**Hydraulic bottle jack, 6 t**

**Who needs it and why**
- Owners of cars, vans and trailers who change wheels and do repairs at the roadside or at home.
- They want a small hand-pumped hydraulic bottle jack that lives in the vehicle.

**Load and reach**
- Rated load: 6,000 kg (58.9 kN), carried at any height without lasting damage.
- Goes under a load 240 mm above the ground. Lower is better, since a flat tyre or soft ground takes clearance.
- Reaches at least 390 mm, with at least 140 mm of lift under load.
- A gap of up to 50 mm below the load is taken up without pumping.

**Use**
- Hand force at rated load: at most 400 N.
- Lift for each full stroke: at least 1 mm.
- Refuses to lift more than 130% of the rating.
- Holds the load while a wheel is changed.
- The user controls the lowering, with no tool beyond what comes with the jack.

**Size and mass**
- Footprint without the handle: at most 120 x 115 mm.
- Mass with handle and oil: at most 4.5 kg.
- Nothing in the carton is longer than 240 mm.

**Environment and service**
- Used outdoors in rain and dirt, from -20 to 40 °C; stored for months between uses.
- The owner may top up the oil. No other service is expected.

**Business**
- 20,000 a year.
- A cheap product: cost decides between solutions that both work.
- Processes and suppliers are open.

---

## What the load asks

The rating is 58.9 kN straight down. The overload valve has to open above that and below 130%, so I set it at 115%. Everything in the load path then sees up to 67.7 kN.

Hand force and lift per stroke pull against each other. Closed height and stroke compete for the same length of cylinder.

## Taking up the gap

A long single ram could reach the height, but the user would pump through the empty gap. At 1.16 mm a stroke, 50 mm costs 43 strokes. A telescopic ram adds a ground sleeve and a seal, and still has to be pumped.

I put an extension screw inside a hollow ram. It turns out 60 mm by hand, and the ram adds 142 mm. The jack stands 215 mm closed and 417 mm at full height. The 25 mm below the brief's limit is kept for flat tyres and soft ground.

The thread is trapezoidal, 22 x 4 mm. Its lead angle is 3.6° (4 / (π x 20)), so it doesn't run back under load. The saddle stops it going in, and a washer on its tip stops it coming out.

## Bore and pressure

A 35 mm bore gives 61 MPa (58,900 / 962 mm²). A 30 mm bore would give 83 MPa, above the 70 MPa that the polyurethane cup stands on its back-up ring. A 40 mm bore sweeps 178 ml in the same stroke, and its wider cylinder would leave room for only about 156 ml in the tank.

The cylinder is 45 mm outside. With the weld filling the bevel at its foot, its weakest ring is the 35.6 mm hone run-out there, where the hoop stress is 266 MPa (61.2 x (22.5² + 17.8²) / (22.5² - 17.8²)). I buy S355 as drawn tube E355+SR, which yields at 450 MPa. If the foot weld's heat takes that back to 355 MPa, the 306 MPa at the overload setting (266 x 1.15) still stays below it; the welds' proof test has to confirm it.

## Pump and lever

The plunger is 9 mm and moves 17.5 mm, so each stroke lifts 1.16 mm (17.5 x (9/35)²). An 8 mm plunger would give 0.91 mm and miss the target. A 10 mm one would need 337 N before friction.

The plunger pushes back with 3.9 kN. Its pin is 20 mm from the link pin and the hand is 285 mm from it, so the hand gives 273 N (3,895 x 20 / 285). Two swinging links carry the fulcrum and let the plunger run straight. The socket lands on the barrel at the bottom of the stroke. At the top, the links' spacer meets the plunger.

This reach needs a handle 317 mm long, which won't go in the carton. I split it into tubes of 172 and 185 mm, overlapping by 40 mm and locked by a snap button.

## Oil, valves and the end of the stroke

The tank is the ring between the cylinder and a 67 mm shell. It holds 202 ml up to the filler hole, against 137 ml swept.

All passages are straight drillings in the base, none deeper than ten diameters. Spring-loaded 5 mm balls serve suction and delivery. The overload valve sits on the pump side, so when it opens the delivery ball still holds the load. Its 3 mm ball closes a 1.4 mm orifice, and the spring presses with 108 N (70.4 MPa x 1.54 mm²).

A release screw holds another ball shut. The flattened handle end turns it, so no other tool is needed. The port before this ball is a 0.6 mm throttle, and a spring pin keeps the screw in the base.

From 141 mm of lift the cup uncovers a 0.8 mm bypass to the tank. That keeps the pump's thrust off the stop at 142 mm, where the ram's flange meets the guide bush.

## Holding the body together

One option is a threaded top nut that clamps the tank tube onto gaskets. It lets the jack be opened, but nobody is expected to open it, and it adds a large thread, a nut and two seals. I weld the cylinder and shell to the base, and the shell's shoulder to the cylinder.

## Making the pieces at 20,000 a year

- **Base, S355:** forged with 3° of draft, milled, then drilled. The drilled faces at front and back lie in milled recesses. A boss 1.5 mm above the top thickens the steel over the mouth of the 11 mm release bore to 3 mm; at the bore's inner end it is 1.5 mm.
- **Shell, DC01, 1.5 mm:** deep drawn with its shoulder in one piece, so it needs an even wall and a large radius (22 mm).
- **Cylinder, ram, piston, bush, barrel, overload seat:** turned. The ram is ground outside. The cylinder's bore is honed, which needs a run-out at its foot.
- **Plunger, extension screw, release screw, ball guide, pivot pins:** headed from wire or bar, then finished where they fit something.
- **Socket, links, lug:** stamped from S355 sheet.
- **Handle tubes:** sawn from stock tube.
- **Filler plug and cap:** moulded nitrile rubber.

Balls, seals, snap ring, set screws, washers, clevis pin, spring pins, strainer and snap button are bought in standard sizes.

## Order of assembly

1. Weld cylinder, barrel and lug to the base. Drill, ream and tap the valve bores, coin the ball seats, hone the cylinder, brush the edge of its bypass hole, round the edge of the spring pin's hole in the release bore and flush.
2. Press in the strainer, drop the shell over and weld both seams. Only now cut the bush's seat and the ring groove, since the neck weld would distort them. Leak-test and paint.
3. Fit the valves and plugs from outside, then drive in the pin that keeps the release screw.
4. Join extension screw, ram, cup and piston, and lower them in. The bush then slides over the saddle, so the saddle is 29 mm against the bush's 32.1 mm. The snap ring closes the stack.
5. Fit plunger, socket and links. Fill, bleed, plug, set the overload valve and cap it.

## Check against the brief

- **58.9 kN without damage:** ram, screw, piston and cylinder hold by calculation in the grades named here; the base and the welds are to be proof-tested. The screw's thread root sees 245 MPa (58,900 / 240 mm²) and the ram 159 MPa (58,900 / 370 mm²). With the screw fully in, the saddle bears on a ring of only 120 mm², at 490 MPa, so both 42CrMo4 pieces are quenched and tempered to yield at 750 MPa or more. The piston's shoulder sees 236 MPa on oil, but 369 MPa with the ram fully down (58,900 / 159.6 mm²), so its ductile iron has to be EN-GJS-700-2, which yields at 420 MPa.
- **Under 240 mm:** met, 215 mm.
- **Reach 390 mm, lift 140 mm:** met, 416 mm and 141 mm where the bypass opens.
- **50 mm gap:** met, 60 mm.
- **400 N:** 273 N without friction; to be tested.
- **1 mm a stroke:** met, 1.16 mm.
- **Overload below 130%:** set to 115% on the test stand. The cup then sees 70.4 MPa, just over its 70 MPa limit, so the setting has to come down below 114% (70 / 61.2), and the cup is to be tested there.
- **Holding the load:** to be tested.
- **Lowering:** half a turn frees the ball by 0.5 mm. Through a plain 2.5 mm port a full load would drop at about 0.7 m/s by sum (1.7 mm² of effective opening x 377 m/s / 962 mm²). The 0.6 mm throttle holds it to about 0.09 m/s (0.23 mm² x 377 m/s / 962 mm²). The price is a slow empty ram: pushed down with 200 N, it sinks at about 3 mm/s at 20 °C (0.28 mm² x 11 m/s / 962 mm², with the oil's drag in the throttle counted). At -20 °C the oil is about twenty times as thick and the ram sinks at only about 0.26 mm/s (0.28 mm² x 0.9 m/s / 962 mm²), nine minutes for the full stroke. That is too slow and stays open: the release needs a second, wider way back that shuts under load, which isn't in the model yet. The speeds are to be tested.
- **Footprint:** met, 118 x 107 mm of 120 x 115 mm, with the socket raised and the release screw counted.
- **Mass:** about 4.3 kg with oil; to be weighed.
- **Carton:** met; the jack itself is longest at 215 mm, of 240 mm allowed.
- **Weather and cold:** to be tested. The body is painted and the oil is thin (ISO VG 22), but the ram is bare ground steel and should be stored down.
- **Service:** met; the filler plug pulls out for topping up.
- **Cost:** not costed; suppliers have to quote for 20,000 a year.

Weak spots, open where nothing named here cures them:

- **Short guidance.** A car leans as it rises. An 11 mm bush would guide over only 25 mm at full lift and let the ram lean about 0.25°, so the bush is 29 mm long, at the cost of 18 mm of stroke. Piston land and bush then span 43 mm, and the play lets the ram lean about 0.15°. Two ram diameters (64 mm) would take the closed height to 240 mm and leave about 146 mm of stroke. I drew the low jack, so it is still for upright loads only, and the side load it stands is to be tested. If a leaning car brings more, the guidance must grow to those 64 mm.
- **Tipping.** Fully raised, it tips on a slope of nearly 7° (50 mm over 417 mm). It needs level ground; what slope it must stand on is to be asked of the buyer. A base that ended at the drilled back face would tip at about 5° (39 mm over 417 mm), so it reaches at least 50 mm out on every side. The recesses keep the drilled faces close in, so that no drilling gets deeper. The wider base costs about 0.23 kg (1,930 mm² x 15.5 mm of steel).
- **Cup wear.** The cup crosses the bypass hole under pressure, so the hole's edge is brushed smooth after honing.
- **Release screw.** Without a stop, the user could unscrew it completely and lose the oil. A 2.5 mm spring pin in the base stands in a groove of its stem and stops it after 1.2 turns. The screw's O-ring passes the pin's hole once, so the hole's edge is rounded. Whether the pin stands a hard twist of the handle is to be tested.
- **Key clearance.** The handle's key clears flat ground by only 0.2 mm as it turns. The snap button and the 18 mm tube reach further out from the axis, so the handle must be held slightly up. If the key catches on rough ground, it and the screw's blade have to get narrower.
- **Strainer.** It can't be changed once the shell is welded. Whether it clogs is to be tested; if so, it needs a larger gauze.

Next:

1. Change the overload setting and the release valve, weigh the jack, then test lowering, the release screw's pin and side load on it; these hold up the release.
2. Test all else that is marked above as to be tested.

design.py (build123d, millimetres) builds the pieces and their assembly, and ends with product, the parts list, where each made piece names the folder of its shop programs. Part 1 of 2:

FILE: design.py
"""Welded hydraulic bottle jack, 6 t: 215 mm closed, 417 mm at full height."""
from math import acos, asin, cos, degrees, hypot, pi, radians, sin, sqrt, tan

from build123d import *


RATED_LOAD, OPENS_AT = 58900, 1.15  # the overload valve opens at this share of the rating
CLOSED_HEIGHT, STROKE, SCREW_TRAVEL = 215, 142, 60
RAM_UP, SCREW_OUT, SADDLE_TURN, HANDLE_DROOP = 15, 18, 43, 8

# Base; the ram's axis is x = y = 0
BASE_REACH, BASE_RIGHT, BASE_FRONT, BASE_BACK, BASE_T = 50, 67.5, -46.5, 39, 15.5  # front and back are the drilled faces
RECESS_W, RECESS_R = 46, 3  # they lie in recesses, since the base reaches further out against tipping
BASE_CORNER, BASE_EDGE = 2, 1
DRAFT = 3  # sides lean in for the forging die
BOSS_X, BOSS_W, BOSS_DEPTH, BOSS_RISE, BOSS_RAMP = 2.5, 36, 8.5, 1.5, 6
FLOOR, BARREL_FOOT, SEAT_PLAY = 13, 14.5, 0.2  # seats of cylinder and pump barrel

# MAG welds: width, height and crown of each bead
SHELL_WELD, BARREL_WELD, NECK_WELD, NECK_WELD_Z = (4, 4.5, 0.5), (3.5, 4, 0.5), (3.5, 8, 1.2), 192
CYLINDER_WELD = (2.5, 4, 0.2)  # it fills the foot's bevel: throat 3.8, toe 1.5 short of the strainer

# Cylinder, shell and guide bush
CYLINDER_D, CYLINDER_TOP, MOUTH_CHAMFER = 45, 203.5, 1
BORE, MOUTH_D, LEAD_IN = 35, 38, 1.5
FOOT_BEVEL_W, FOOT_BEVEL_H, RUN_OUT_D, RUN_OUT_L = 2, 3.5, 35.6, 5  # the hone runs out below the cup
RING_WIRE, RING_GROOVE_R, RING_DOWN, RING_GAP = 2.5, 1.4, 3.75, 35  # snap ring DIN 7993 B38
RING_RAMP_W, RING_RAMP_L = 0.9, 2.5  # the groove's unloaded edge leads the bush's O-ring in at 20 degrees
BYPASS_D, BYPASS_L, BYPASS_EARLY, VENT_D, VENT_DOWN = 0.8, 1.5, 1, 1.5, 2.5
SHELL_D, SHELL_T, SHOULDER_Z, SHOULDER_R = 67, 1.5, 175.5, 22
FILLER_Z, FILLER_D, FILLER_GRIP = 144, 8, 0.8  # 202 ml of oil up to the hole, 137 ml swept; the air above stays over 0.4 bar absolute
BUSH_L, BUSH_CHAMFER, BUSH_INNER_GROOVE, BUSH_OUTER_GROOVE = 29, 1.25, 1.25, 4.25  # the grooves lie low and leave the top to bear
BUSH_FIT = 0.1  # the piston's press fit swells the ram's foot by 0.04
CORD, GLAND, BUSH_GROOVE_W = 1.5, 1.2, 2  # O-rings 32 x 1.5 and 35.5 x 1.5
FIT, EDGE, SMALL_EDGE = 0.06, 0.5, 0.3

# Ram, piston and extension screw; the piston's land lies below the cup, so that land and bush guide over 43 at full lift
RAM_D, RAM_CHAMFER_H, RAM_CHAMFER_W = 32, 3, 1.5
RAM_BORE, NUT_DOWN, NUT_L, FLANGE_D, FLANGE_H = 23, 9, 28, 34.7, 2
SPIGOT_D, SPIGOT_L, SPIGOT_GRIP = 23.5, 10, 0.06  # both faces ground, on the cup's dry side
PAD_D, PAD_H, LAND_H, FEED_D = 20, 0.5, 5.5, 1.5
CUP_ID, CUP_H, CUP_LIP, CUP_GROOVE, CUP_BACKING_T = 28, 5, 4, 5.5, 1.5  # U-cup 28 x 35 x 5 and its back-up ring
THREAD_D, PITCH, THREAD_CREST_GAP, THREAD_ROOT_W, THREAD_ANGLE = 22, 4, 0.25, 1.4, 30
SADDLE_D, SADDLE_H, SADDLE_EDGE, STUD_R, STUD_PITCH = 29, 7, 1, 1.5, 5.3
SCREW_NECK_D, SCREW_NECK_L = 21, 5
TIP_D, TIP_L, TIP_DRILL, TIP_DRILL_L, TIP_THREAD_L, CENTRE_D = 17, 4, 6.8, 18, 14, 9.5
STOP_WASHER_D, STOP_WASHER_HOLE, STOP_WASHER_T = 21, 8.4, 4  # DIN 7349
STOP_SCREW_D, STOP_SCREW_L, STOP_SCREW_PITCH, STOP_SCREW_HEAD_D, STOP_SCREW_KEY = 8, 16, 1.25, 13, 6

# Pump and lever
PUMP_X, PUMP_Y, BARREL_D, BARREL_L = 49.5, -2.5, 16, 45
PLUNGER_D, PLUNGER_L, PLUNGER_FIT = 9, 54.5, 0.04
EYE_D, EYE_T = 14, 9.2  # the plunger's upset eye, shaped as on an eye bolt
PLUNGER_GROOVE_D, PLUNGER_GROOVE_W, PLUNGER_LIP, BACKING_T = 6.6, 3.15, 2, 1  # O-ring 6.5 x 1.5
SOCKET_T, SOCKET_ID, SOCKET_RISE, SOCKET_FRONT, SOCKET_NECK_R = 2, 20, 20.5, -21.5, 3
CHEEK_GAP, CHEEK_FRONT, CHEEK_DROP, CHEEK_R, SEAM, SEAM_FLAT = 9.6, -14, 12, 6, 0.4, 2.2
LIP_L, RELIEF, NOTCH_Z = 12, 2, 3  # the lips that bear the handle are cut from the cheeks and leave a notch there
STOP_DROP = 11  # from the plunger's pin to the slanted edge that lands flat on the barrel
SOCKET_BACK, LEVER_ARM, STOP_PIN_Y, STOP_PIN_D, STOP_PIN_L = 38, 20, 32, 4, 24
PIN_D, PIN_HOLE, PIN_HEAD_D, PIN_HEAD_H, PLATE_PLAY = 6, 6.2, 10, 2, 0.15
TAIL_D, TAIL_HOLE, TAIL_SET_D, TAIL_SET_H = 5, 5.1, 7.5, 1.2
CLEVIS_L, CLEVIS_END, CLEVIS_HOLE = 16, 3.2, 1.6  # ISO 2341 B
WASHER_D, WASHER_T = 12, 1.6  # ISO 7089
SPLIT_PIN_D, SPLIT_PIN_L, SPLIT_PIN_EYE, SPLIT_PIN_OPEN = 1.35, 12, 2.7, 60  # ISO 1234
SPACER_D, WASHER_HOLE = 17, 6.4  # DIN 7349
LINK_L, LINK_W, LINK_T, LUG_W = 47, 13, 3, 16
TUBE_D, TUBE_L, TUBE_WALL, GRIP_D, GRIP_L, GRIP_WALL = 18, 172, 1.8, 14, 185, 1.5
JOINT_L, BUTTON_D, BUTTON_STAND, GRIP_HOLE, TUBE_HOLE = 40, 5, 3, 5.3, 5.5  # a snap button locks the two tubes
LEAF_L, LEAF_W, LEAF_T, LEAF_BEND = 27, 6, 0.5, 1.8  # its spring
OVAL_W, OVAL_L, OVAL_BLEND = 9.5, 22, 20  # the key is 16.6 wide and turns clear of the ground

# Valves in the base; no drill reaches further from its face than 10 diameters
VALVE_Z, VALVE_SPACING = 8.5, 16
PASSAGE_Z, PASSAGE_SPACING, GALLERY_D, CROSSING_D = 7.5, 11, 5.8, 5
POINT = tan(radians(90 - 118 / 2))  # depth of a drill's point for each mm of radius
PORT_D, PORT_R, PUMP_PORT, RELEASE_PORT_Y, DELIVERY_PORT_Y = 2.5, 28.5, 4, -14.5, 12
THROTTLE_D = 0.6  # the port before the release ball; a full load sinks at about 90 mm/s
STRAINER_D, STRAINER_BORE, STRAINER_H, STRAINER_GRIP = 4, 3, 2, 0.08
BALL_D, SEAT_D, CHECK_DEPTH, SUCTION_DEPTH, CHECK_LIFT = 5, 4, 29, 39, 1
PLUG_D, PLUG_L, PLUG_THREAD_L, FINE_PITCH = 8, 8, 11, 1  # M8 x 1, DIN 913
PLUG_BALL_D, PLUG_DEPTH = 6.5, 13.5  # each plug screw presses a ball into the mouth of its passage
CHECK_SPRING_D, CHECK_WIRE = 3.9, 0.3
STEM_D, STEM_OUT, BLADE_W, BLADE_T, BLADE_L, BLADE_R = 11, 1.5, 12, 4.5, 8, 4
RELEASE_BALL_D, RELEASE_SEAT_D, RELEASE_DEPTH, RELEASE_TURN = 5.5, 3.5, 23.5, 360
NOSE_D, NOSE_L, NOSE_CUP, RELEASE_THREAD_L, VALVE_THREAD_L = 4.5, 4.5, 1, 6.5, 17.2
STEM_BORE_L, STEM_LIP, STEM_GROOVE_D, STEM_GROOVE_W = 10, 1, 8.8, 2.2  # the keeper pin stops the screw before the O-ring reaches the pin's hole
KEEPER_D, KEEPER_L, KEEPER_PLAY, RELEASE_TRAVEL = 2.5, 14, 0.15, 1.2  # a spring pin beside the stem keeps the release screw in
KEEPER_GROOVE_D, KEEPER_GROOVE_W, KEEPER_LIP = 7.2, 4.2, 0.8
CAP_D, CAP_H = 12, 1.5
CAP_BORE, CAP_STEM_L, CAP_GRIP, CAP_WALL = 10.2, 3, 0.6, 2.5
RELIEF_BALL_D, ORIFICE_D, RELIEF_DEPTH, RELIEF_LIFT, ADJUSTER_L, ADJUSTER_THREAD_L = 3, 1.4, 22, 0.4, 6, 13
INSERT_D, INSERT_L, INSERT_GRIP, INSERT_LEAD = 5.5, 10, 0.05, 1  # the overload ball's seat; its press fit holds it against the pump's pressure
RELIEF_SPRING_D, RELIEF_WIRE, RELIEF_SPRING_L = 6.5, 1.3, 8.5
GUIDE_D, GUIDE_H, GUIDE_NOSE_D, GUIDE_CUP, GUIDE_STEM_D, GUIDE_STEM_L = 6.2, 2, 3.6, 0.6, 3.6, 4

# Worked out
CUP_HEEL = PAD_H + LAND_H + CUP_GROOVE
PISTON_H = CUP_HEEL + CUP_BACKING_T
FEED_R = (CUP_ID + BORE) / 4
CYLINDER_L, FOOT_D, FOOT_L = CYLINDER_TOP - FLOOR, CYLINDER_D - 2 * FOOT_BEVEL_W, BASE_T - FLOOR
BUSH_SEAT = PISTON_H + FLANGE_H + STROKE
BYPASS_Z, VENT_Z = STROKE - BYPASS_EARLY + CUP_HEEL - (CUP_LIP + CUP_H) / 2 + BYPASS_D / 2, BUSH_SEAT - VENT_DOWN
SPILLS = [(VENT_Z, VENT_D, CYLINDER_D / 2), (BYPASS_Z, VENT_D, (CYLINDER_D - BORE) / 2 - BYPASS_L), (BYPASS_Z, BYPASS_D, CYLINDER_D / 2)]  # height, drill, depth
RAM_L = CLOSED_HEIGHT - SADDLE_H - STUD_R - FLOOR - PISTON_H
NUT_BORE = THREAD_D - PITCH
SCREW_ROOT_R, NUT_ROOT_R = NUT_BORE / 2 - THREAD_CREST_GAP, THREAD_D / 2 + THREAD_CREST_GAP
SCREW_L = NUT_DOWN + NUT_L + SCREW_TRAVEL
THREAD_END = SCREW_NECK_L + PITCH / 2
STUDS = [(i * STUD_PITCH, j * STUD_PITCH) for i in range(-2, 3) for j in range(-2, 3) if abs(i * j) < 4]
RELEASE_X, RELIEF_X = BOSS_X - VALVE_SPACING / 2, BOSS_X + VALVE_SPACING / 2
SUCTION_Y, GALLERY_Y = PUMP_Y - PASSAGE_SPACING / 2, PUMP_Y + PASSAGE_SPACING / 2
SUCTION_PORT = (sqrt(PORT_R**2 - SUCTION_Y**2), SUCTION_Y)
PUMP_INLET, PUMP_OUTLET = (PUMP_X, PUMP_Y - PUMP_PORT), (PUMP_X, PUMP_Y + PUMP_PORT)
PORTS = [SUCTION_PORT, PUMP_INLET, PUMP_OUTLET, (RELIEF_X, DELIVERY_PORT_Y),
         *[(x, -sqrt(PORT_R**2 - x**2)) for x in (RELEASE_X, RELIEF_X)]]
RELEASE = Plane((RELEASE_X, BASE_FRONT, VALVE_Z), x_dir=(1, 0, 0), z_dir=(0, -1, 0))
OVERLOAD = Plane((RELIEF_X, BASE_FRONT, VALVE_Z), x_dir=(1, 0, 0), z_dir=(0, -1, 0))
DELIVERY = Plane((RELIEF_X, BASE_BACK, PASSAGE_Z), x_dir=(1, 0, 0), z_dir=(0, 1, 0))
SUCTION = Plane((BASE_RIGHT, SUCTION_Y, PASSAGE_Z), x_dir=(0, 1, 0), z_dir=(1, 0, 0))
GALLERY = Plane((BASE_RIGHT, GALLERY_Y, PASSAGE_Z), x_dir=(0, 1, 0), z_dir=(1, 0, 0))
INSERT_FACE, PLUG_CORE = RELIEF_DEPTH + EDGE, PLUG_D - FINE_PITCH
REAMED = (SEAT_D, RELEASE_SEAT_D, INSERT_D)
DRILLINGS = [  # mouth, diameter, depth, and the depth of its M8 x 1 thread
    (RELEASE, STEM_D, STEM_BORE_L, 0),
    (RELEASE, PLUG_CORE, RELEASE_DEPTH, VALVE_THREAD_L),
    (RELEASE, RELEASE_SEAT_D, RELEASE_PORT_Y - BASE_FRONT + PORT_D / 2, 0),
    (OVERLOAD, CAP_BORE, CAP_STEM_L + EDGE, 0),
    (OVERLOAD, PLUG_CORE, RELIEF_DEPTH, ADJUSTER_THREAD_L),
    (OVERLOAD, INSERT_D, INSERT_FACE + INSERT_L + EDGE, 0),
    (OVERLOAD, CROSSING_D, GALLERY_Y - BASE_FRONT - 1, 0),
    (GALLERY, PLUG_CORE, PLUG_DEPTH, PLUG_THREAD_L),
    (GALLERY, GALLERY_D, BASE_RIGHT - RELIEF_X + 1, 0),
    (DELIVERY, PLUG_CORE, PLUG_DEPTH, PLUG_THREAD_L),
    (DELIVERY, GALLERY_D, CHECK_DEPTH, 0),
    (DELIVERY, SEAT_D, BASE_BACK - GALLERY_Y, 0),
    (SUCTION, PLUG_CORE, PLUG_DEPTH, PLUG_THREAD_L),
    (SUCTION, GALLERY_D, CHECK_DEPTH, 0),
    (SUCTION, SEAT_D, SUCTION_DEPTH, 0),
]


def seated(depth, chamber, seat, ball):
    """Depth of the centre of a ball that lies on the edge of its seat."""
    return depth + POINT * (chamber - seat) / 2 - sqrt(ball**2 - seat**2) / 2


CHECK_BALL = seated(CHECK_DEPTH, GALLERY_D, SEAT_D, BALL_D)
PLUG_BALL = seated(PLUG_DEPTH, PLUG_CORE, GALLERY_D, PLUG_BALL_D)
CHECK_SPRING_ID = CHECK_SPRING_D - 2 * CHECK_WIRE
CHECK_SPRING_FROM = PLUG_BALL + sqrt(PLUG_BALL_D**2 - CHECK_SPRING_ID**2) / 2
CHECK_SPRING_TO = CHECK_BALL - sqrt(BALL_D**2 - CHECK_SPRING_ID**2) / 2
CHECK_SPRING_L = CHECK_SPRING_TO - CHECK_SPRING_FROM
RELEASE_BALL = seated(RELEASE_DEPTH, PLUG_CORE, RELEASE_SEAT_D, RELEASE_BALL_D)
RELEASE_TIP = RELEASE_BALL - RELEASE_BALL_D / 2 * hypot(1, POINT) + NOSE_CUP
STEM_FROM, STEM_TO = NOSE_L + RELEASE_THREAD_L, RELEASE_TIP + STEM_OUT
KEEPER_GROOVE_FROM = STEM_FROM + STEM_LIP + STEM_GROOVE_W + KEEPER_LIP
KEEPER_X = RELEASE_X - (KEEPER_GROOVE_D + KEEPER_D) / 2 - KEEPER_PLAY
KEEPER_Y = BASE_FRONT + RELEASE_TIP - KEEPER_GROOVE_FROM - RELEASE_TRAVEL - KEEPER_D / 2
RELIEF_BALL = INSERT_FACE - sqrt(RELIEF_BALL_D**2 - ORIFICE_D**2) / 2
GUIDE_FACE = RELIEF_BALL - RELIEF_BALL_D / 2 * hypot(1, POINT) + GUIDE_CUP
RELIEF_SPRING_END = GUIDE_FACE - GUIDE_H - RELIEF_SPRING_L

# The socket's cheeks rest on the barrel at the bottom of the stroke; the link's spacer meets the plunger at the top.
NECK_ANGLE = asin((CHEEK_GAP / 2 + SOCKET_T + SOCKET_NECK_R) / (SOCKET_ID / 2 + SOCKET_T + SOCKET_NECK_R))
SEAM_ANGLE = asin((SEAM / 2 + SEAM_FLAT) / (SOCKET_ID / 2))
CHEEK_TOP = SOCKET_RISE - (SOCKET_ID / 2 + SOCKET_T + SOCKET_NECK_R) * cos(NECK_ANGLE)
DROOP = radians(HANDLE_DROOP)
BARREL_TOP, NECK_FRONT = BARREL_FOOT + BARREL_L, SOCKET_FRONT + LIP_L + RELIEF
PIN_Z, PIN_GRIP = BARREL_TOP + STOP_DROP, CHEEK_GAP + 2 * SOCKET_T
LINK_Y, LUG_Z = PUMP_Y + LEVER_ARM * cos(DROOP), PIN_Z + LEVER_ARM * sin(DROOP) - LINK_L
HANDLE_RISE = acos((SPACER_D + PLUNGER_D - PLUNGER_FIT) / 2 / LEVER_ARM)
LINK_SWING = asin(LEVER_ARM * (cos(DROOP) - cos(HANDLE_RISE)) / LINK_L)
PUMP_SWING = HANDLE_DROOP + degrees(HANDLE_RISE)
PUMP_STROKE = LUG_Z + LINK_L * cos(LINK_SWING) + LEVER_ARM * sin(HANDLE_RISE) - PIN_Z

PLUNGER_FORCE = RATED_LOAD * (PLUNGER_D / BORE) ** 2
TUBE_FROM = STOP_PIN_Y - STOP_PIN_D / 2
HAND_FORCE = PLUNGER_FORCE * LEVER_ARM / (LEVER_ARM - TUBE_FROM + TUBE_L + GRIP_L - JOINT_L - OVAL_L)
RETURN_LIFT = FINE_PITCH * RELEASE_TURN / 360
OVAL_FLATS, BLEND_FROM = pi * (GRIP_D - OVAL_W) / 2, GRIP_L - OVAL_L - OVAL_BLEND

UP, DOWN = (Align.CENTER, Align.CENTER, Align.MIN), (Align.CENTER, Align.CENTER, Align.MAX)


def drill(d, depth):
    """A twist drill's hole, down from z = 0."""
    with BuildPart(mode=Mode.PRIVATE) as hole:
        with BuildSketch(Plane.XZ):
            Polygon((0, 1), (0, -depth - POINT * d / 2), (d / 2, -depth), (d / 2, 1), align=None)
        revolve(axis=Axis.Z)
    return hole.part


def thread_turn(root_r, depth):
    """One turn of the trapezoidal groove, rising from z = 0 on +x; it opens outward if depth is positive."""
    mouth = THREAD_ROOT_W / 2 + abs(depth) * tan(radians(THREAD_ANGLE / 2))
    with BuildPart(mode=Mode.PRIVATE) as groove:
        with BuildSketch(Plane.XZ):
            with BuildLine():
                Polyline((root_r, -THREAD_ROOT_W / 2), (root_r + depth, -mouth), (root_r + depth, mouth), (root_r, THREAD_ROOT_W / 2), close=True)
            make_face()
        with BuildLine():
            Helix(PITCH, PITCH, root_r)
        sweep(is_frenet=True)
    return groove.part


def base_outline():
    with BuildSketch(mode=Mode.PRIVATE) as outline:
        with Locations(((BASE_RIGHT - BASE_REACH) / 2, 0)):
            RectangleRounded(BASE_RIGHT + BASE_REACH, 2 * BASE_REACH, BASE_CORNER)
    return outline.sketch


def base_body():
    """The base before its seats and passages are cut."""
    with BuildPart(mode=Mode.PRIVATE) as body:
        extrude(base_outline(), BASE_T, taper=DRAFT)
        fillet(body.edges().group_by(Axis.Z)[-1], BASE_EDGE)
        for x, y, side in ((BOSS_X, BASE_FRONT, Align.MAX), (RELIEF_X, BASE_BACK, Align.MIN)):
            with BuildSketch(), Locations((x, y)):
                RectangleRounded(RECESS_W, BASE_REACH, RECESS_R, align=(Align.CENTER, side))
            extrude(amount=BASE_T + 1, both=True, mode=Mode.SUBTRACT)
        lean = BASE_T * tan(radians(DRAFT))
        for z, w, depth in ((0, BOSS_W + 2 * lean, BOSS_DEPTH), (BASE_T, BOSS_W, BOSS_DEPTH), (BASE_T + BOSS_RISE, BOSS_W - 2 * BOSS_RAMP, BOSS_DEPTH - BOSS_RAMP)):
            with BuildSketch(Plane.XY.offset(z)), Locations((BOSS_X, BASE_FRONT + depth / 2)):
                Rectangle(w, depth)
        loft(ruled=True)
    return body.part

def make_base():
    with BuildPart() as base:
        add(base_body())
        for place, d in (((0, 0, FLOOR), FOOT_D), ((PUMP_X, PUMP_Y, BARREL_FOOT), BARREL_D)):
            with Locations(place):
                Cylinder((d + SEAT_PLAY) / 2, BASE_T, align=UP, mode=Mode.SUBTRACT)
        with Locations((*SUCTION_PORT, BASE_T)):
            Cylinder(STRAINER_D / 2, STRAINER_H, align=DOWN, mode=Mode.SUBTRACT)
        for x, y in PORTS:
            add(Pos(x, y, BASE_T) * drill(PORT_D, BASE_T - PASSAGE_Z), mode=Mode.SUBTRACT)
        add(Pos(RELEASE_X, RELEASE_PORT_Y, BASE_T) * drill(THROTTLE_D, BASE_T - VALVE_Z), mode=Mode.SUBTRACT)
        for mouth, d, depth, thread in DRILLINGS:
            add(mouth * drill(d, depth), mode=Mode.SUBTRACT)
            if thread:
                with Locations(mouth):
                    Cylinder(PLUG_D / 2, thread, align=DOWN, mode=Mode.SUBTRACT)
        with Locations(RELEASE):  # leads the O-ring in
            Cone(STEM_D / 2, STEM_D / 2 + EDGE, EDGE, align=DOWN, mode=Mode.SUBTRACT)
        with Locations((KEEPER_X, KEEPER_Y, 0)):  # right through, beside the release screw's stem
            Cylinder(KEEPER_D / 2, 3 * BASE_T, mode=Mode.SUBTRACT)
    return base.part


def make_cylinder():
    outside, bore, mouth = CYLINDER_D / 2, BORE / 2, MOUTH_D / 2
    with BuildPart() as cylinder:
        with BuildSketch(Plane.XZ):
            Polygon((RUN_OUT_D / 2, 0), (FOOT_D / 2, 0), (FOOT_D / 2, FOOT_L), (outside, FOOT_L + FOOT_BEVEL_H), (outside, CYLINDER_L - EDGE), (outside - EDGE, CYLINDER_L),
                    (mouth + MOUTH_CHAMFER, CYLINDER_L), (mouth, CYLINDER_L - MOUTH_CHAMFER), (mouth, BUSH_SEAT), (bore + EDGE, BUSH_SEAT), (bore, BUSH_SEAT - LEAD_IN),
                    (bore, RUN_OUT_L + EDGE), (RUN_OUT_D / 2, RUN_OUT_L), align=None)
            with Locations(((MOUTH_D + RING_WIRE) / 2 - RING_GROOVE_R, CYLINDER_L - RING_DOWN)):
                Circle(RING_GROOVE_R, mode=Mode.SUBTRACT)
            with Locations((mouth, CYLINDER_L - RING_DOWN)):
                Polygon((0, 0), (0, -RING_RAMP_L), (RING_RAMP_W, 0), align=None, mode=Mode.SUBTRACT)
        revolve(axis=Axis.Z)
        for z, d, depth in SPILLS:  # the vent frees the room over the piston; the bypass ends the stroke, and is too fine for the cup to enter
            add(Pos(0, outside, z) * Rot(-90, 0, 0) * drill(d, depth), mode=Mode.SUBTRACT)
    return cylinder.part


def shell_form(inset=0, bottom=0):
    """The solid inside the shell's outer face, less inset all round; its rim is z = 0."""
    with BuildPart(mode=Mode.PRIVATE) as form:
        with Locations((0, 0, bottom)):
            Cylinder(SHELL_D / 2 - inset, SHOULDER_Z - BASE_T + SHOULDER_R - inset - bottom, align=UP)
        fillet(form.edges().group_by(Axis.Z)[-1], SHOULDER_R - inset)
    return form.part


def make_shell():
    with BuildPart() as shell:
        add(shell_form())
        add(shell_form(SHELL_T), mode=Mode.SUBTRACT)
        Hole((CYLINDER_D + SEAT_PLAY) / 2)
        with Locations(Plane.XZ * Pos(0, FILLER_Z - BASE_T)):
            Cylinder(FILLER_D / 2, SHELL_D, align=DOWN, mode=Mode.SUBTRACT)
    return shell.part

def make_weld(d, width, height, crown, bevel=False):
    """The weld metal round a tube of diameter d that stands on z = 0."""
    root = [(d / 2, FOOT_BEVEL_H), (d / 2 - FOOT_BEVEL_W, 0)] if bevel else [(d / 2, 0)]
    with BuildPart() as weld:
        with BuildSketch(Plane.XZ):
            with BuildLine():
                Polyline((d / 2, height), *root, (d / 2 + width, 0))
                SagittaArc((d / 2, height), (d / 2 + width, 0), crown)
            make_face()
        revolve(axis=Axis.Z)
    return weld.part


def make_neck_weld():
    """It lies on the shell's shoulder."""
    with BuildPart() as weld:
        add(make_weld(CYLINDER_D, *NECK_WELD))
        add(Pos(0, 0, BASE_T - NECK_WELD_Z) * shell_form(), mode=Mode.SUBTRACT)
    return weld.part


def make_filler_plug():
    neck, head, bead, hollow = (FILLER_D + FILLER_GRIP) / 2, FILLER_D / 2 + 2.5, FILLER_D / 2 + 1, FILLER_D / 2 - 2
    with BuildPart() as plug:
        with BuildSketch(Plane.XZ):
            Polygon((0, 0), (hollow - 0.2, 0), (hollow, -5), (neck - 1, -5), (bead, -SHELL_T - 1), (neck, -SHELL_T - 0.2), (neck, 0),
                    (head, 0), (head - 0.1, 1.2), (head - 1.5, 2.2), (0, 2.2), align=None)
        revolve(axis=Axis.Z)
    return plug.part


def make_guide_bush():
    with BuildPart() as bush:
        with BuildSketch(Plane.XZ):
            inner, outer = (RAM_D + BUSH_FIT) / 2, (MOUTH_D - FIT) / 2
            Polygon((inner, SMALL_EDGE), (inner + SMALL_EDGE, 0), (outer - SMALL_EDGE, 0), (outer, SMALL_EDGE), (outer, BUSH_L - BUSH_CHAMFER), (outer - BUSH_CHAMFER, BUSH_L),
                    (inner + SMALL_EDGE, BUSH_L), (inner, BUSH_L - SMALL_EDGE), align=None)
            with Locations((MOUTH_D / 2, BUSH_OUTER_GROOVE + BUSH_GROOVE_W / 2), (RAM_D / 2, BUSH_INNER_GROOVE + BUSH_GROOVE_W / 2)):
                Rectangle(2 * GLAND, BUSH_GROOVE_W, mode=Mode.SUBTRACT)
        revolve(axis=Axis.Z)
    return bush.part


def make_ram():
    """Its top is z = 0. The flange at its foot backs the cup and meets the guide bush."""
    with BuildPart() as ram:
        with BuildSketch(Plane.XZ):
            nut_end, seat_end, flange = -NUT_DOWN - NUT_L, SPIGOT_L + 2 - RAM_L, FLANGE_H - RAM_L
            Polygon((SPIGOT_D / 2, SMALL_EDGE - RAM_L), (SPIGOT_D / 2 + SMALL_EDGE, -RAM_L), (FLANGE_D / 2, -RAM_L), (FLANGE_D / 2, flange), (RAM_D / 2, flange),
                    (RAM_D / 2, -RAM_CHAMFER_H), (RAM_D / 2 - RAM_CHAMFER_W, 0), (RAM_BORE / 2 + EDGE, 0), (RAM_BORE / 2, -EDGE), (RAM_BORE / 2, -NUT_DOWN),
                    (NUT_BORE / 2, -NUT_DOWN), (NUT_BORE / 2, nut_end), (RAM_BORE / 2, nut_end), (RAM_BORE / 2, seat_end), (SPIGOT_D / 2, seat_end), align=None)
        revolve(axis=Axis.Z)
        groove = thread_turn(NUT_ROOT_R, -PITCH / 2 - EDGE)
        for turn in range(1, NUT_L // PITCH + 3):
            add(Pos(0, 0, -THREAD_END + PITCH / 2 - turn * PITCH) * groove, mode=Mode.SUBTRACT)
    return ram.part


def make_piston():
    """Cup and back-up ring slide onto its stem before it is pressed into the ram."""
    land, spigot, top = (BORE - FIT) / 2, (SPIGOT_D + SPIGOT_GRIP) / 2, PAD_H + LAND_H
    with BuildPart() as piston:
        with BuildSketch(Plane.XZ):
            Polygon((0, 0), (PAD_D / 2, 0), (PAD_D / 2 + PAD_H, PAD_H), (land - SMALL_EDGE, PAD_H), (land, PAD_H + SMALL_EDGE), (land, top - SMALL_EDGE), (land - SMALL_EDGE, top),
                    (CUP_ID / 2, top), (CUP_ID / 2, PISTON_H), (spigot, PISTON_H),
                    (spigot, PISTON_H + SPIGOT_L - 2 * EDGE), (spigot - EDGE, PISTON_H + SPIGOT_L), (0, PISTON_H + SPIGOT_L), align=None)
        revolve(axis=Axis.Z)
        with Locations((0, FEED_R)):  # lets the oil through the land to the cup and the bypass
            Hole(FEED_D / 2)
    return piston.part


def make_extension_screw():
    """The saddle's underside is z = 0. The tip is tapped for the stop washer's screw."""
    with BuildPart() as screw:
        with BuildSketch(Plane.XZ):
            Polygon((0, -SCREW_L), (TIP_D / 2, -SCREW_L), (TIP_D / 2, TIP_L - SCREW_L), (THREAD_D / 2, TIP_L - SCREW_L + (THREAD_D - TIP_D) / 2),
                    (THREAD_D / 2, -THREAD_END), (SCREW_NECK_D / 2, -SCREW_NECK_L), (SCREW_NECK_D / 2, 0), (0, 0), align=None)
        revolve(axis=Axis.Z)
        add(Pos(0, 0, -SCREW_L) * Rot(180, 0, 0) * drill(TIP_DRILL, TIP_DRILL_L), mode=Mode.SUBTRACT)
        with Locations((0, 0, -SCREW_L)):
            Cylinder(STOP_SCREW_D / 2, TIP_THREAD_L, align=UP, mode=Mode.SUBTRACT)
            Cone(CENTRE_D / 2, 0, CENTRE_D / 2 / tan(radians(30)), align=UP, mode=Mode.SUBTRACT)
        groove = thread_turn(SCREW_ROOT_R, PITCH / 2 + EDGE)
        for turn in range(1, int(SCREW_L - TIP_L - THREAD_END) // PITCH + 3):
            add(Pos(0, 0, -THREAD_END - turn * PITCH) * groove, mode=Mode.SUBTRACT)
        with BuildSketch(Plane.XZ) as saddle:
            Rectangle(SADDLE_D / 2, SADDLE_H, align=Align.MIN)
            fillet(saddle.vertices().group_by(Axis.X)[-1], SADDLE_EDGE)
        revolve(axis=Axis.Z)
        with Locations(*[(x, y, SADDLE_H) for x, y in STUDS]):
            Sphere(STUD_R)
    return screw.part


def make_pump_barrel():
    with BuildPart() as barrel:
        Cylinder(BARREL_D / 2, BARREL_L, align=UP)
        Hole(PLUNGER_D / 2)
        chamfer(barrel.edges().group_by(Axis.Z)[-1], EDGE)
    return barrel.part


def make_plunger():
    """Its pin is z = 0, in a ball head whose two flats lie between the socket's cheeks."""
    with BuildPart() as plunger:
        Sphere(EYE_D / 2, rotation=(0, 90, 0))
        Box(EYE_T, EYE_D + 2, EYE_D + 2, mode=Mode.INTERSECT)
        Cylinder((PLUNGER_D - PLUNGER_FIT) / 2, PLUNGER_L, align=DOWN)
        chamfer(plunger.edges().group_by(Axis.Z)[0], EDGE)
        with BuildSketch(Plane.XZ), Locations((PLUNGER_GROOVE_D / 2, PLUNGER_LIP - PLUNGER_L)):
            Rectangle(PLUNGER_D, PLUNGER_GROOVE_W, align=Align.MIN)
        revolve(axis=Axis.Z, mode=Mode.SUBTRACT)
        with Locations(Plane.YZ):
            Hole(PIN_HOLE / 2)
    return plunger.part


def make_socket():
    """One strip, wrapped to a tube with two cheeks; the plunger's pin is the x axis. Two lips close the mouth but for a narrow seam."""
    def ring(angle, offset):
        return Vector((SOCKET_ID / 2 + offset) * sin(angle), SOCKET_RISE - (SOCKET_ID / 2 + offset) * cos(angle))

    with BuildPart() as socket:
        with BuildSketch(Plane.XZ.offset(-CHEEK_FRONT)):
            with BuildLine():
                for offset in (0, SOCKET_T):
                    Line((CHEEK_GAP / 2 + offset, -CHEEK_DROP), (CHEEK_GAP / 2 + offset, CHEEK_TOP))
                    TangentArc((CHEEK_GAP / 2 + offset, CHEEK_TOP), ring(NECK_ANGLE, offset), tangent=(0, 1))
                Line(ring(NECK_ANGLE, 0), ring(NECK_ANGLE, SOCKET_T))
                Line((CHEEK_GAP / 2, -CHEEK_DROP), (CHEEK_GAP / 2 + SOCKET_T, -CHEEK_DROP))
            make_face()
        extrude(amount=SOCKET_BACK - CHEEK_FRONT, dir=(0, 1, 0))
        split(bisect_by=Plane(Rot(-HANDLE_DROOP, 0, 0)).offset(-STOP_DROP))
        front, *_, back = socket.edges().filter_by(Axis.X).group_by(Axis.Y)
        fillet([end.sort_by(Axis.Z)[0] for end in (front, back)], CHEEK_R)
        with BuildSketch(Plane.YZ), Locations((NECK_FRONT, NOTCH_Z)):
            Rectangle(LIP_L, SOCKET_RISE, align=(Align.MAX, Align.MIN))
        extrude(amount=SOCKET_ID, mode=Mode.SUBTRACT)
        for start, flat, length in ((NECK_ANGLE, 0, SOCKET_BACK - SOCKET_FRONT), (SEAM_ANGLE, SEAM_FLAT, LIP_L)):
            with BuildSketch(Plane.XZ.offset(-SOCKET_FRONT)):
                with BuildLine():
                    for offset in (0, SOCKET_T):
                        ThreePointArc(ring(start, offset), ring(pi / 2, offset), ring(pi, offset))
                    Line(ring(pi, 0), ring(pi, SOCKET_T))
                    lip = [ring(start, offset) - Vector(cos(start), sin(start)) * flat for offset in (0, SOCKET_T)] if flat else []
                    Polyline(ring(start, 0), *lip, ring(start, SOCKET_T))
                make_face()
            extrude(amount=length, dir=(0, 1, 0))
        mirror(about=Plane.YZ)
        with Locations(Plane.YZ):
            with Locations((0, 0), (LEVER_ARM, 0)):
                Hole(TAIL_HOLE / 2)
                Cylinder(PIN_HOLE / 2, PIN_GRIP, align=DOWN, mode=Mode.SUBTRACT)
            with Locations((STOP_PIN_Y, SOCKET_RISE)):
                Hole(STOP_PIN_D / 2)
    return socket.part


def make_pivot_pin(tail_d=TAIL_SET_D):
    """Its shoulder holds the cheeks apart while the tail is riveted over; the underside of its head is z = 0."""
    shoulder, tail_h = SOCKET_T - PIN_GRIP, TAIL_SET_H * (TAIL_SET_D / tail_d) ** 2
    with BuildPart() as pin:
        Cylinder(PIN_HEAD_D / 2, PIN_HEAD_H, align=UP)
        chamfer(pin.edges().group_by(Axis.Z)[-1], EDGE)
        Cylinder(PIN_D / 2, -shoulder, align=DOWN)
        Cylinder(TAIL_D / 2, PIN_GRIP, align=DOWN)
        with Locations((0, 0, -PIN_GRIP)):
            Cylinder(tail_d / 2, tail_h, align=DOWN)
    return pin.part


def make_link():
    with BuildPart() as link:
        with BuildSketch():
            with Locations((0, LINK_L / 2)):
                SlotCenterToCenter(LINK_L, LINK_W, rotation=90)
            with Locations((0, 0), (0, LINK_L)):
                Circle(PIN_HOLE / 2, mode=Mode.SUBTRACT)
        extrude(amount=LINK_T)
    return link.part


def make_lug():
    with BuildPart() as lug:
        with BuildSketch():
            Circle(LUG_W / 2)
            Rectangle(LUG_W, LUG_Z - BASE_T, align=(Align.CENTER, Align.MAX))
            Circle(PIN_HOLE / 2, mode=Mode.SUBTRACT)
        extrude(amount=LINK_T)
    return lug.part


def make_tube(d, wall, length, hole, hole_z):
    """A handle tube as sawn, with the hole for the snap button."""
    with BuildPart() as tube:
        Cylinder(d / 2, length, align=UP)
        Hole(d / 2 - wall)
        with Locations(Plane.YZ * Pos(0, hole_z)):
            Cylinder(hole / 2, d, align=UP, mode=Mode.SUBTRACT)
    return tube.part


def make_handle_tube():
    return make_tube(TUBE_D, TUBE_WALL, TUBE_L, TUBE_HOLE, TUBE_L - JOINT_L / 2)


def make_grip_tube():
    """Its end is flattened to a key for the release screw."""
    with BuildPart() as tube:
        add(make_tube(GRIP_D, GRIP_WALL, BLEND_FROM, GRIP_HOLE, JOINT_L / 2))
        for wall, mode in ((0, Mode.ADD), (GRIP_WALL, Mode.SUBTRACT)):
            with BuildSketch(Plane.XY.offset(BLEND_FROM)):
                with BuildLine():
                    for quarter in range(4):
                        CenterArc((0, 0), GRIP_D / 2 - wall, 45 + 90 * quarter, 90)
                make_face()
            with BuildSketch(Plane.XY.offset(GRIP_L - OVAL_L)) as oval:
                SlotCenterToCenter(OVAL_FLATS, OVAL_W - 2 * wall, rotation=90)
            loft(mode=mode)
            extrude(oval.sketch, OVAL_L, dir=(0, 0, 1), mode=mode)
    return tube.part


def make_snap_button():
    """The button stands on the z axis; its bent leaf lies along -x and bears on the grip tube's bore with its edges."""
    leaf = sqrt((GRIP_D - 2 * GRIP_WALL) ** 2 - LEAF_W**2) / 2 - LEAF_T / 2
    with BuildPart() as clip:
        with BuildSketch(Plane.XZ):
            with BuildLine():
                half = [(BUTTON_D, leaf), (-BUTTON_D, leaf), (-LEAF_L, LEAF_BEND + LEAF_T)]
                FilletPolyline(*half, *[(x, -z) for x, z in reversed(half)], radius=LEAF_BEND)
            trace(line_width=LEAF_T)
        extrude(amount=LEAF_W / 2, both=True)
        with Locations((0, 0, leaf)):
            Cylinder(BUTTON_D / 2, GRIP_D / 2 + BUTTON_STAND - leaf, align=UP)
        fillet(clip.edges().group_by(Axis.Z)[-1], BUTTON_STAND / 2)
    return clip.part


def make_release_screw():
    """Its nose is z = 0."""
    stem, top = STEM_D / 2 - FIT, STEM_TO + BLADE_L
    with BuildPart() as screw:
        with BuildSketch(Plane.XZ) as profile:
            Polygon((0, NOSE_CUP), (NOSE_CUP / POINT, 0), (NOSE_D / 2, 0), (NOSE_D / 2, NOSE_L - (PLUG_D - NOSE_D) / 2), (PLUG_D / 2, NOSE_L), (PLUG_D / 2, STEM_FROM), (stem, STEM_FROM), (stem, STEM_TO),
                    (BLADE_W / 2, STEM_TO + BLADE_R), (BLADE_W / 2, top), (0, top), align=None)
            fillet(profile.vertices().group_by(Axis.Y)[-1].sort_by(Axis.X)[-1], BLADE_R)
            with Locations((STEM_GROOVE_D / 2, STEM_FROM + STEM_LIP)):  # O-ring 8.5 x 1.5
                Rectangle(STEM_D, STEM_GROOVE_W, align=Align.MIN, mode=Mode.SUBTRACT)
            with Locations((KEEPER_GROOVE_D / 2, KEEPER_GROOVE_FROM)):  # the keeper pin stands in it
                Rectangle(STEM_D, KEEPER_GROOVE_W, align=Align.MIN, mode=Mode.SUBTRACT)
        revolve(axis=Axis.Z)
        with BuildSketch(Plane.XZ):
            with Locations(*[(side * (BLADE_T / 2 + BLADE_L), STEM_TO + BLADE_L) for side in (-1, 1)]):
                RectangleRounded(2 * BLADE_L, 2 * BLADE_L, BLADE_R)
        extrude(amount=BLADE_W, both=True, mode=Mode.SUBTRACT)
    return screw.part

def make_overload_seat():
    """The ball lies on the orifice at z = 0."""
    outside = (INSERT_D + INSERT_GRIP) / 2
    with BuildPart() as seat:
        with BuildSketch(Plane.XZ):
            Polygon((ORIFICE_D / 2, 0), (outside, 0), (outside, INSERT_LEAD - INSERT_L), (outside - SMALL_EDGE, -INSERT_L), (ORIFICE_D / 2, -INSERT_L), align=None)
        revolve(axis=Axis.Z)
    return seat.part


def make_ball_guide():
    with BuildPart() as guide:
        with BuildSketch(Plane.XZ):
            Polygon((0, GUIDE_CUP), (GUIDE_CUP / POINT, 0), (GUIDE_NOSE_D / 2, 0), (GUIDE_D / 2, GUIDE_H / 2), (GUIDE_D / 2, GUIDE_H),
                    (GUIDE_STEM_D / 2, GUIDE_H), (GUIDE_STEM_D / 2, GUIDE_H + GUIDE_STEM_L), (0, GUIDE_H + GUIDE_STEM_L), align=None)
        revolve(axis=Axis.Z)
    return guide.part


def make_cap():
    stem = (CAP_BORE + CAP_GRIP) / 2
    with BuildPart() as cap:
        with BuildSketch(Plane.XZ) as profile:
            Polygon((0, 0), (stem - CAP_WALL - 0.1, 0), (stem - CAP_WALL, -CAP_STEM_L), (stem - EDGE, -CAP_STEM_L), (stem, 1 - CAP_STEM_L), (stem, 0),
                    (CAP_D / 2, 0), (CAP_D / 2, CAP_H), (0, CAP_H), align=None)
            fillet(profile.vertices().group_by(Axis.Y)[-1].sort_by(Axis.X)[-1], EDGE)
        revolve(axis=Axis.Z)
    return cap.part


def make_sleeve(outside, inside, length, slit=0):
    """Coil springs, washers and the cup's back-up ring; with a slit, the backing ring and the spring pin."""
    with BuildPart() as sleeve:
        with BuildSketch():
            Circle(outside / 2)
            Circle(inside / 2, mode=Mode.SUBTRACT)
            if slit:
                Rectangle(slit, outside, align=(Align.CENTER, Align.MIN), mode=Mode.SUBTRACT)
        extrude(amount=length)
    return sleeve.part


def make_ball(d):
    with BuildPart() as ball:
        Sphere(d / 2)
    return ball.part


def make_wire_ring(bore, cord, gap=0):
    """O-rings and the snap ring."""
    with BuildPart() as ring:
        Torus((bore + cord) / 2, cord / 2, major_angle=360 - gap)
    return ring.part


def make_cup_seal():
    """Its heel is z = 0; the lips point down, to the oil."""
    middle, half = (CUP_ID + BORE) / 4, (BORE - CUP_ID) / 4
    flank = [(0.9, 0), (0.9, 0.4), (1.22, CUP_LIP / CUP_H), (0.8, 1), (0.4, 1)]
    with BuildPart() as cup:
        with BuildSketch(Plane.XZ):
            Polygon(*[(middle - u * half, -v * CUP_H) for u, v in flank], (middle, -0.55 * CUP_H),
                    *[(middle + u * half, -v * CUP_H) for u, v in reversed(flank)], align=None)
        revolve(axis=Axis.Z)
    return cup.part


def make_set_screw(d, length):
    """DIN 913: the plug screws and the overload screw; the outer end is z = 0."""
    with BuildPart() as screw:
        Cylinder(d / 2, length, align=DOWN)
        chamfer(screw.edges().filter_by(GeomType.CIRCLE), EDGE)
        with BuildSketch():
            RegularPolygon(d / 4, 6, major_radius=False)
        extrude(amount=-length / 2, mode=Mode.SUBTRACT)
    return screw.part


def make_strainer():
    with BuildPart() as strainer:
        Cylinder((STRAINER_D + STRAINER_GRIP) / 2, STRAINER_H, align=UP)
        Hole(STRAINER_BORE / 2)
    return strainer.part


def make_clevis_pin():
    with BuildPart() as pin:
        with BuildSketch(Plane.XZ):
            Polygon((0, -CLEVIS_L), (PIN_D / 2 - 0.8, -CLEVIS_L), (PIN_D / 2, 2 - CLEVIS_L), (PIN_D / 2, 0), (PIN_HEAD_D / 2, 0),
                    (PIN_HEAD_D / 2, PIN_HEAD_H - 1), (PIN_HEAD_D / 2 - 1, PIN_HEAD_H), (0, PIN_HEAD_H), align=None)
        revolve(axis=Axis.Z)
        with Locations(Plane.XZ * Pos(0, CLEVIS_END - CLEVIS_L)):
            Hole(CLEVIS_HOLE / 2)
    return pin.part


def make_split_pin():
    """It passes through the clevis pin along y; its legs are straight and spread apart beyond that pin."""
    with BuildPart() as pin:
        wire, mouth = SPLIT_PIN_D / 2, PIN_D / 2
        with BuildSketch():
            Rectangle(SPLIT_PIN_D, PIN_D + SPLIT_PIN_D)
            for side in (-1, 1):
                with Locations(Pos(0, mouth + wire / 2) * Rot(0, 0, side * SPLIT_PIN_OPEN)):
                    Rectangle(wire, SPLIT_PIN_L - PIN_D, align=(Align.CENTER, Align.MIN))
            with Locations((0, -mouth - SPLIT_PIN_EYE / 2)):
                Circle(SPLIT_PIN_EYE / 2)
                Circle(SPLIT_PIN_EYE / 2 - wire, mode=Mode.SUBTRACT)
        extrude(amount=wire / 2, both=True)
    return pin.part


def make_cap_screw():
    """ISO 4762 M8."""
    with BuildPart() as screw:
        Cylinder(STOP_SCREW_D / 2, STOP_SCREW_L, align=DOWN)
        Cylinder(STOP_SCREW_HEAD_D / 2, STOP_SCREW_D, align=UP)
        with BuildSketch(Plane.XY.offset(STOP_SCREW_D)):
            RegularPolygon(STOP_SCREW_KEY / 2, 6, major_radius=False)
        extrude(amount=-STOP_SCREW_D / 2, mode=Mode.SUBTRACT)
    return screw.part


if __name__ == "__main__":
    ram_foot = FLOOR + RAM_UP
    ram_top = ram_foot + PISTON_H + RAM_L
    saddle = Pos(0, 0, ram_top + SCREW_OUT) * Rot(0, 0, -SADDLE_TURN)
    stop_washer = saddle * Pos(0, 0, -SCREW_L - STOP_WASHER_T)

    bush_z = FLOOR + BUSH_SEAT
    across = Plane.YZ.location
    lever = Pos(PUMP_X, PUMP_Y, PIN_Z) * Rot(HANDLE_DROOP, 0, 0)
    handle = lever * Pos(0, TUBE_FROM, SOCKET_RISE) * Rot(90, 0, 0)
    grip = handle * Pos(0, 0, TUBE_L - JOINT_L)
    lug = Pos(PUMP_X, LINK_Y, LUG_Z) * across
    seal = Pos(PUMP_X, PUMP_Y, PIN_Z - PLUNGER_L + PLUNGER_LIP)
    release = RELEASE.location * Pos(0, 0, -RELEASE_TIP)
    link, pivot_pin, link_face = make_link(), make_pivot_pin(), 1.5 * LINK_T + PLATE_PLAY
    clevis = lug * Pos(0, 0, link_face + PLATE_PLAY)
    ball, plug_ball, plug_screw = make_ball(BALL_D), make_ball(PLUG_BALL_D), make_set_screw(PLUG_D, PLUG_L)
    plugs = (SUCTION, DELIVERY, GALLERY)
    check_spring = make_sleeve(CHECK_SPRING_D, CHECK_SPRING_ID, CHECK_SPRING_L)

    def inside(mouth, depth):
        return mouth.location * Pos(0, 0, -depth)

    assembly = Compound(children=[
        make_base(),  # Base-1
        Pos(0, 0, FLOOR) * make_cylinder(),  # Cylinder-1
        Pos(0, 0, BASE_T) * make_shell(),  # Shell-1
        Pos(0, 0, BASE_T) * make_weld(CYLINDER_D, *CYLINDER_WELD, bevel=True),  # Cylinder weld-1
        Pos(PUMP_X, PUMP_Y, BASE_T) * make_weld(BARREL_D, *BARREL_WELD),  # Barrel weld-1
        Pos(0, 0, BASE_T) * make_weld(SHELL_D, *SHELL_WELD),  # Shell weld-1
        Pos(0, 0, NECK_WELD_Z) * make_neck_weld(),  # Neck weld-1
        Pos(0, SHELL_D / 2, FILLER_Z) * Rot(-90, 0, 0) * make_filler_plug(),  # Filler plug-1
        Pos(0, 0, bush_z) * make_guide_bush(),  # Guide bush-1
        Pos(0, 0, bush_z + BUSH_INNER_GROOVE + BUSH_GROOVE_W / 2) * make_wire_ring(RAM_D, CORD),  # Ram O-ring-1
        Pos(0, 0, bush_z + BUSH_OUTER_GROOVE + BUSH_GROOVE_W / 2) * make_wire_ring(35.5, CORD),  # Bush O-ring-1
        Pos(0, 0, CYLINDER_TOP - RING_DOWN) * Rot(0, 0, 65) * make_wire_ring(MOUTH_D - RING_WIRE, RING_WIRE, RING_GAP),  # Snap ring-1
        Pos(0, 0, ram_top) * Rot(0, 0, -SADDLE_TURN - 360 * SCREW_OUT / PITCH) * make_ram(),  # Ram-1
        Pos(0, 0, ram_foot) * make_piston(),  # Piston-1
        Pos(0, 0, ram_foot + CUP_HEEL) * make_cup_seal(),  # Cup seal-1
        Pos(0, 0, ram_foot + CUP_HEEL) * make_sleeve(BORE - FIT, CUP_ID, CUP_BACKING_T),  # Cup backing-1
        saddle * make_extension_screw(),  # Extension screw-1
        stop_washer * make_sleeve(STOP_WASHER_D, STOP_WASHER_HOLE, STOP_WASHER_T),  # Stop washer-1
        stop_washer * Rot(180, 0, 0) * make_cap_screw(),  # Stop screw-1
        Pos(PUMP_X, PUMP_Y, BARREL_FOOT) * make_pump_barrel(),  # Pump barrel-1
        Pos(PUMP_X, PUMP_Y, PIN_Z) * make_plunger(),  # Plunger-1
        seal * Pos(0, 0, (PLUNGER_GROOVE_W - BACKING_T) / 2) * make_wire_ring(6.5, CORD),  # Plunger O-ring-1
        seal * Pos(0, 0, PLUNGER_GROOVE_W - BACKING_T) * make_sleeve(PLUNGER_D, PLUNGER_GROOVE_D, BACKING_T, slit=0.2),  # Backing ring-1
        lever * make_socket(),  # Socket-1
        lever * Pos(-STOP_PIN_L / 2, STOP_PIN_Y, SOCKET_RISE) * across * make_sleeve(STOP_PIN_D, 2.4, STOP_PIN_L, slit=0.5),  # Stop pin-1
        *[lever * Pos(-PIN_GRIP / 2, y, 0) * Rot(0, -90, 0) * pivot_pin for y in (0, LEVER_ARM)],  # Pivot pin
        lug * Pos(0, 0, -LINK_T / 2) * make_lug(),  # Lug-1
        *[lug * Pos(0, 0, z) * link for z in (-link_face, link_face - LINK_T)],  # Link
        lug * Pos(0, LINK_L, -LINK_T / 2) * make_sleeve(SPACER_D, WASHER_HOLE, LINK_T),  # Spacer-1
        clevis * Rot(0, 0, 90) * make_clevis_pin(),  # Clevis pin-1
        lug * Pos(0, 0, -link_face - PLATE_PLAY - WASHER_T) * make_sleeve(WASHER_D, WASHER_HOLE, WASHER_T),  # Washer-1
        clevis * Pos(0, 0, CLEVIS_END - CLEVIS_L) * Rot(0, 0, 90) * make_split_pin(),  # Split pin-1
        handle * make_handle_tube(),  # Handle tube-1
        grip * make_grip_tube(),  # Grip tube-1
        grip * Pos(0, 0, JOINT_L / 2) * Rot(0, 90, 0) * make_snap_button(),  # Snap button-1
        Pos(*SUCTION_PORT, BASE_T - STRAINER_H) * make_strainer(),  # Strainer-1
        *[inside(mouth, CHECK_BALL) * ball for mouth in (SUCTION, DELIVERY)],  # Check ball
        inside(RELEASE, RELEASE_BALL) * make_ball(RELEASE_BALL_D),  # Release ball-1
        *[inside(mouth, CHECK_SPRING_TO) * check_spring for mouth in (SUCTION, DELIVERY)],  # Check spring
        *[inside(mouth, PLUG_BALL) * plug_ball for mouth in plugs],  # Plug ball
        *[inside(mouth, PLUG_BALL - PLUG_BALL_D / 2 - PLUG_L) * plug_screw for mouth in plugs],  # Plug screw
        release * make_release_screw(),  # Release screw-1
        release * Pos(0, 0, STEM_FROM + STEM_LIP + STEM_GROOVE_W / 2) * make_wire_ring(8.5, CORD),  # Release O-ring-1
        Pos(KEEPER_X, KEEPER_Y, BASE_T - KEEPER_L) * Rot(0, 0, 90) * make_sleeve(KEEPER_D, 1.5, KEEPER_L, slit=0.4),  # Keeper pin-1
        inside(OVERLOAD, INSERT_FACE) * make_overload_seat(),  # Overload seat-1
        inside(OVERLOAD, RELIEF_BALL) * make_ball(RELIEF_BALL_D),  # Overload ball-1
        inside(OVERLOAD, GUIDE_FACE) * make_ball_guide(),  # Ball guide-1
        inside(OVERLOAD, GUIDE_FACE - GUIDE_H) * make_sleeve(RELIEF_SPRING_D, RELIEF_SPRING_D - 2 * RELIEF_WIRE, RELIEF_SPRING_L),  # Overload spring-1
        inside(OVERLOAD, RELIEF_SPRING_END - ADJUSTER_L) * make_set_screw(PLUG_D, ADJUSTER_L),  # Overload screw-1
        inside(OVERLOAD, 0) * make_cap(),  # Cap-1
    ])

    RED = "#8c0f18 paint"
    S355, PRESSURE_BAR = "structural steel S355", round(10 * RATED_LOAD / (pi * BORE**2 / 4))
    LINKS = ("inner link", "outer link")
    WELDS = {"Cylinder weld": ("Cylinder-1", "Base-1"), "Barrel weld": ("Pump barrel-1", "Base-1"), "Shell weld": ("Shell-1", "Base-1"), "Neck weld": ("Shell-1", "Cylinder-1")}
    X, Y, Z = (1, 0, 0), (0, 1, 0), (0, 0, 1)
    along_handle = (0, -cos(DROOP), -sin(DROOP))

    def at(mouth, depth):
        return inside(mouth, depth).position

    def made(folder, material, finish, **more):
        return {"folder": folder, "material": material, "finish": finish, **more}

    def fine_thread(d, start, end):
        return [{"male": True, "d": d, "pitch": FINE_PITCH, "from": (0, 0, start), "to": (0, 0, end)}]

    def ball_valve(name, mouth, depth, lift, **more):
        return {"name": name, "type": "slide", "on": "frame", "moves": name, "at": at(mouth, depth), "axis": mouth.z_dir, "range": [0, lift], "holds_by": "load", **more}

    def pump_stroke(lift):
        return [{"move": {"pump": PUMP_SWING - 2, "suction": CHECK_LIFT, "delivery": 0}, "seconds": 0.4},
                {"move": {"pump": 0, "suction": 0, "delivery": CHECK_LIFT, "lift": lift}, "seconds": 0.5}]

    product = {
        "name": "Hydraulic bottle jack, 6 t",
        "yearly": 20000,
        "pieces": {
            "Base": made("base", S355, RED, threads=[{"male": False, "d": PLUG_D, "pitch": FINE_PITCH, "from": at(RELEASE, STEM_BORE_L), "to": at(RELEASE, VALVE_THREAD_L)}]),
            "Cylinder": made("cylinder", S355, RED),  # drawn cylinder tube E355+SR, yield 450 MPa
            "Shell": made("shell", "steel DC01", RED),
            **{name: {"bought": "MAG welding wire ISO 14341 G3Si1", "material": S355, "finish": RED} for name in WELDS},
            "Filler plug": made("filler_plug", "rubber NBR", "black rubber"),
            "Guide bush": made("guide_bush", "ductile iron", "blackened steel"),
            "Ram": made("ram", "alloy steel 42CrMo4", "polished steel"),
            "Piston": made("piston", "ductile iron", "phosphated steel"),
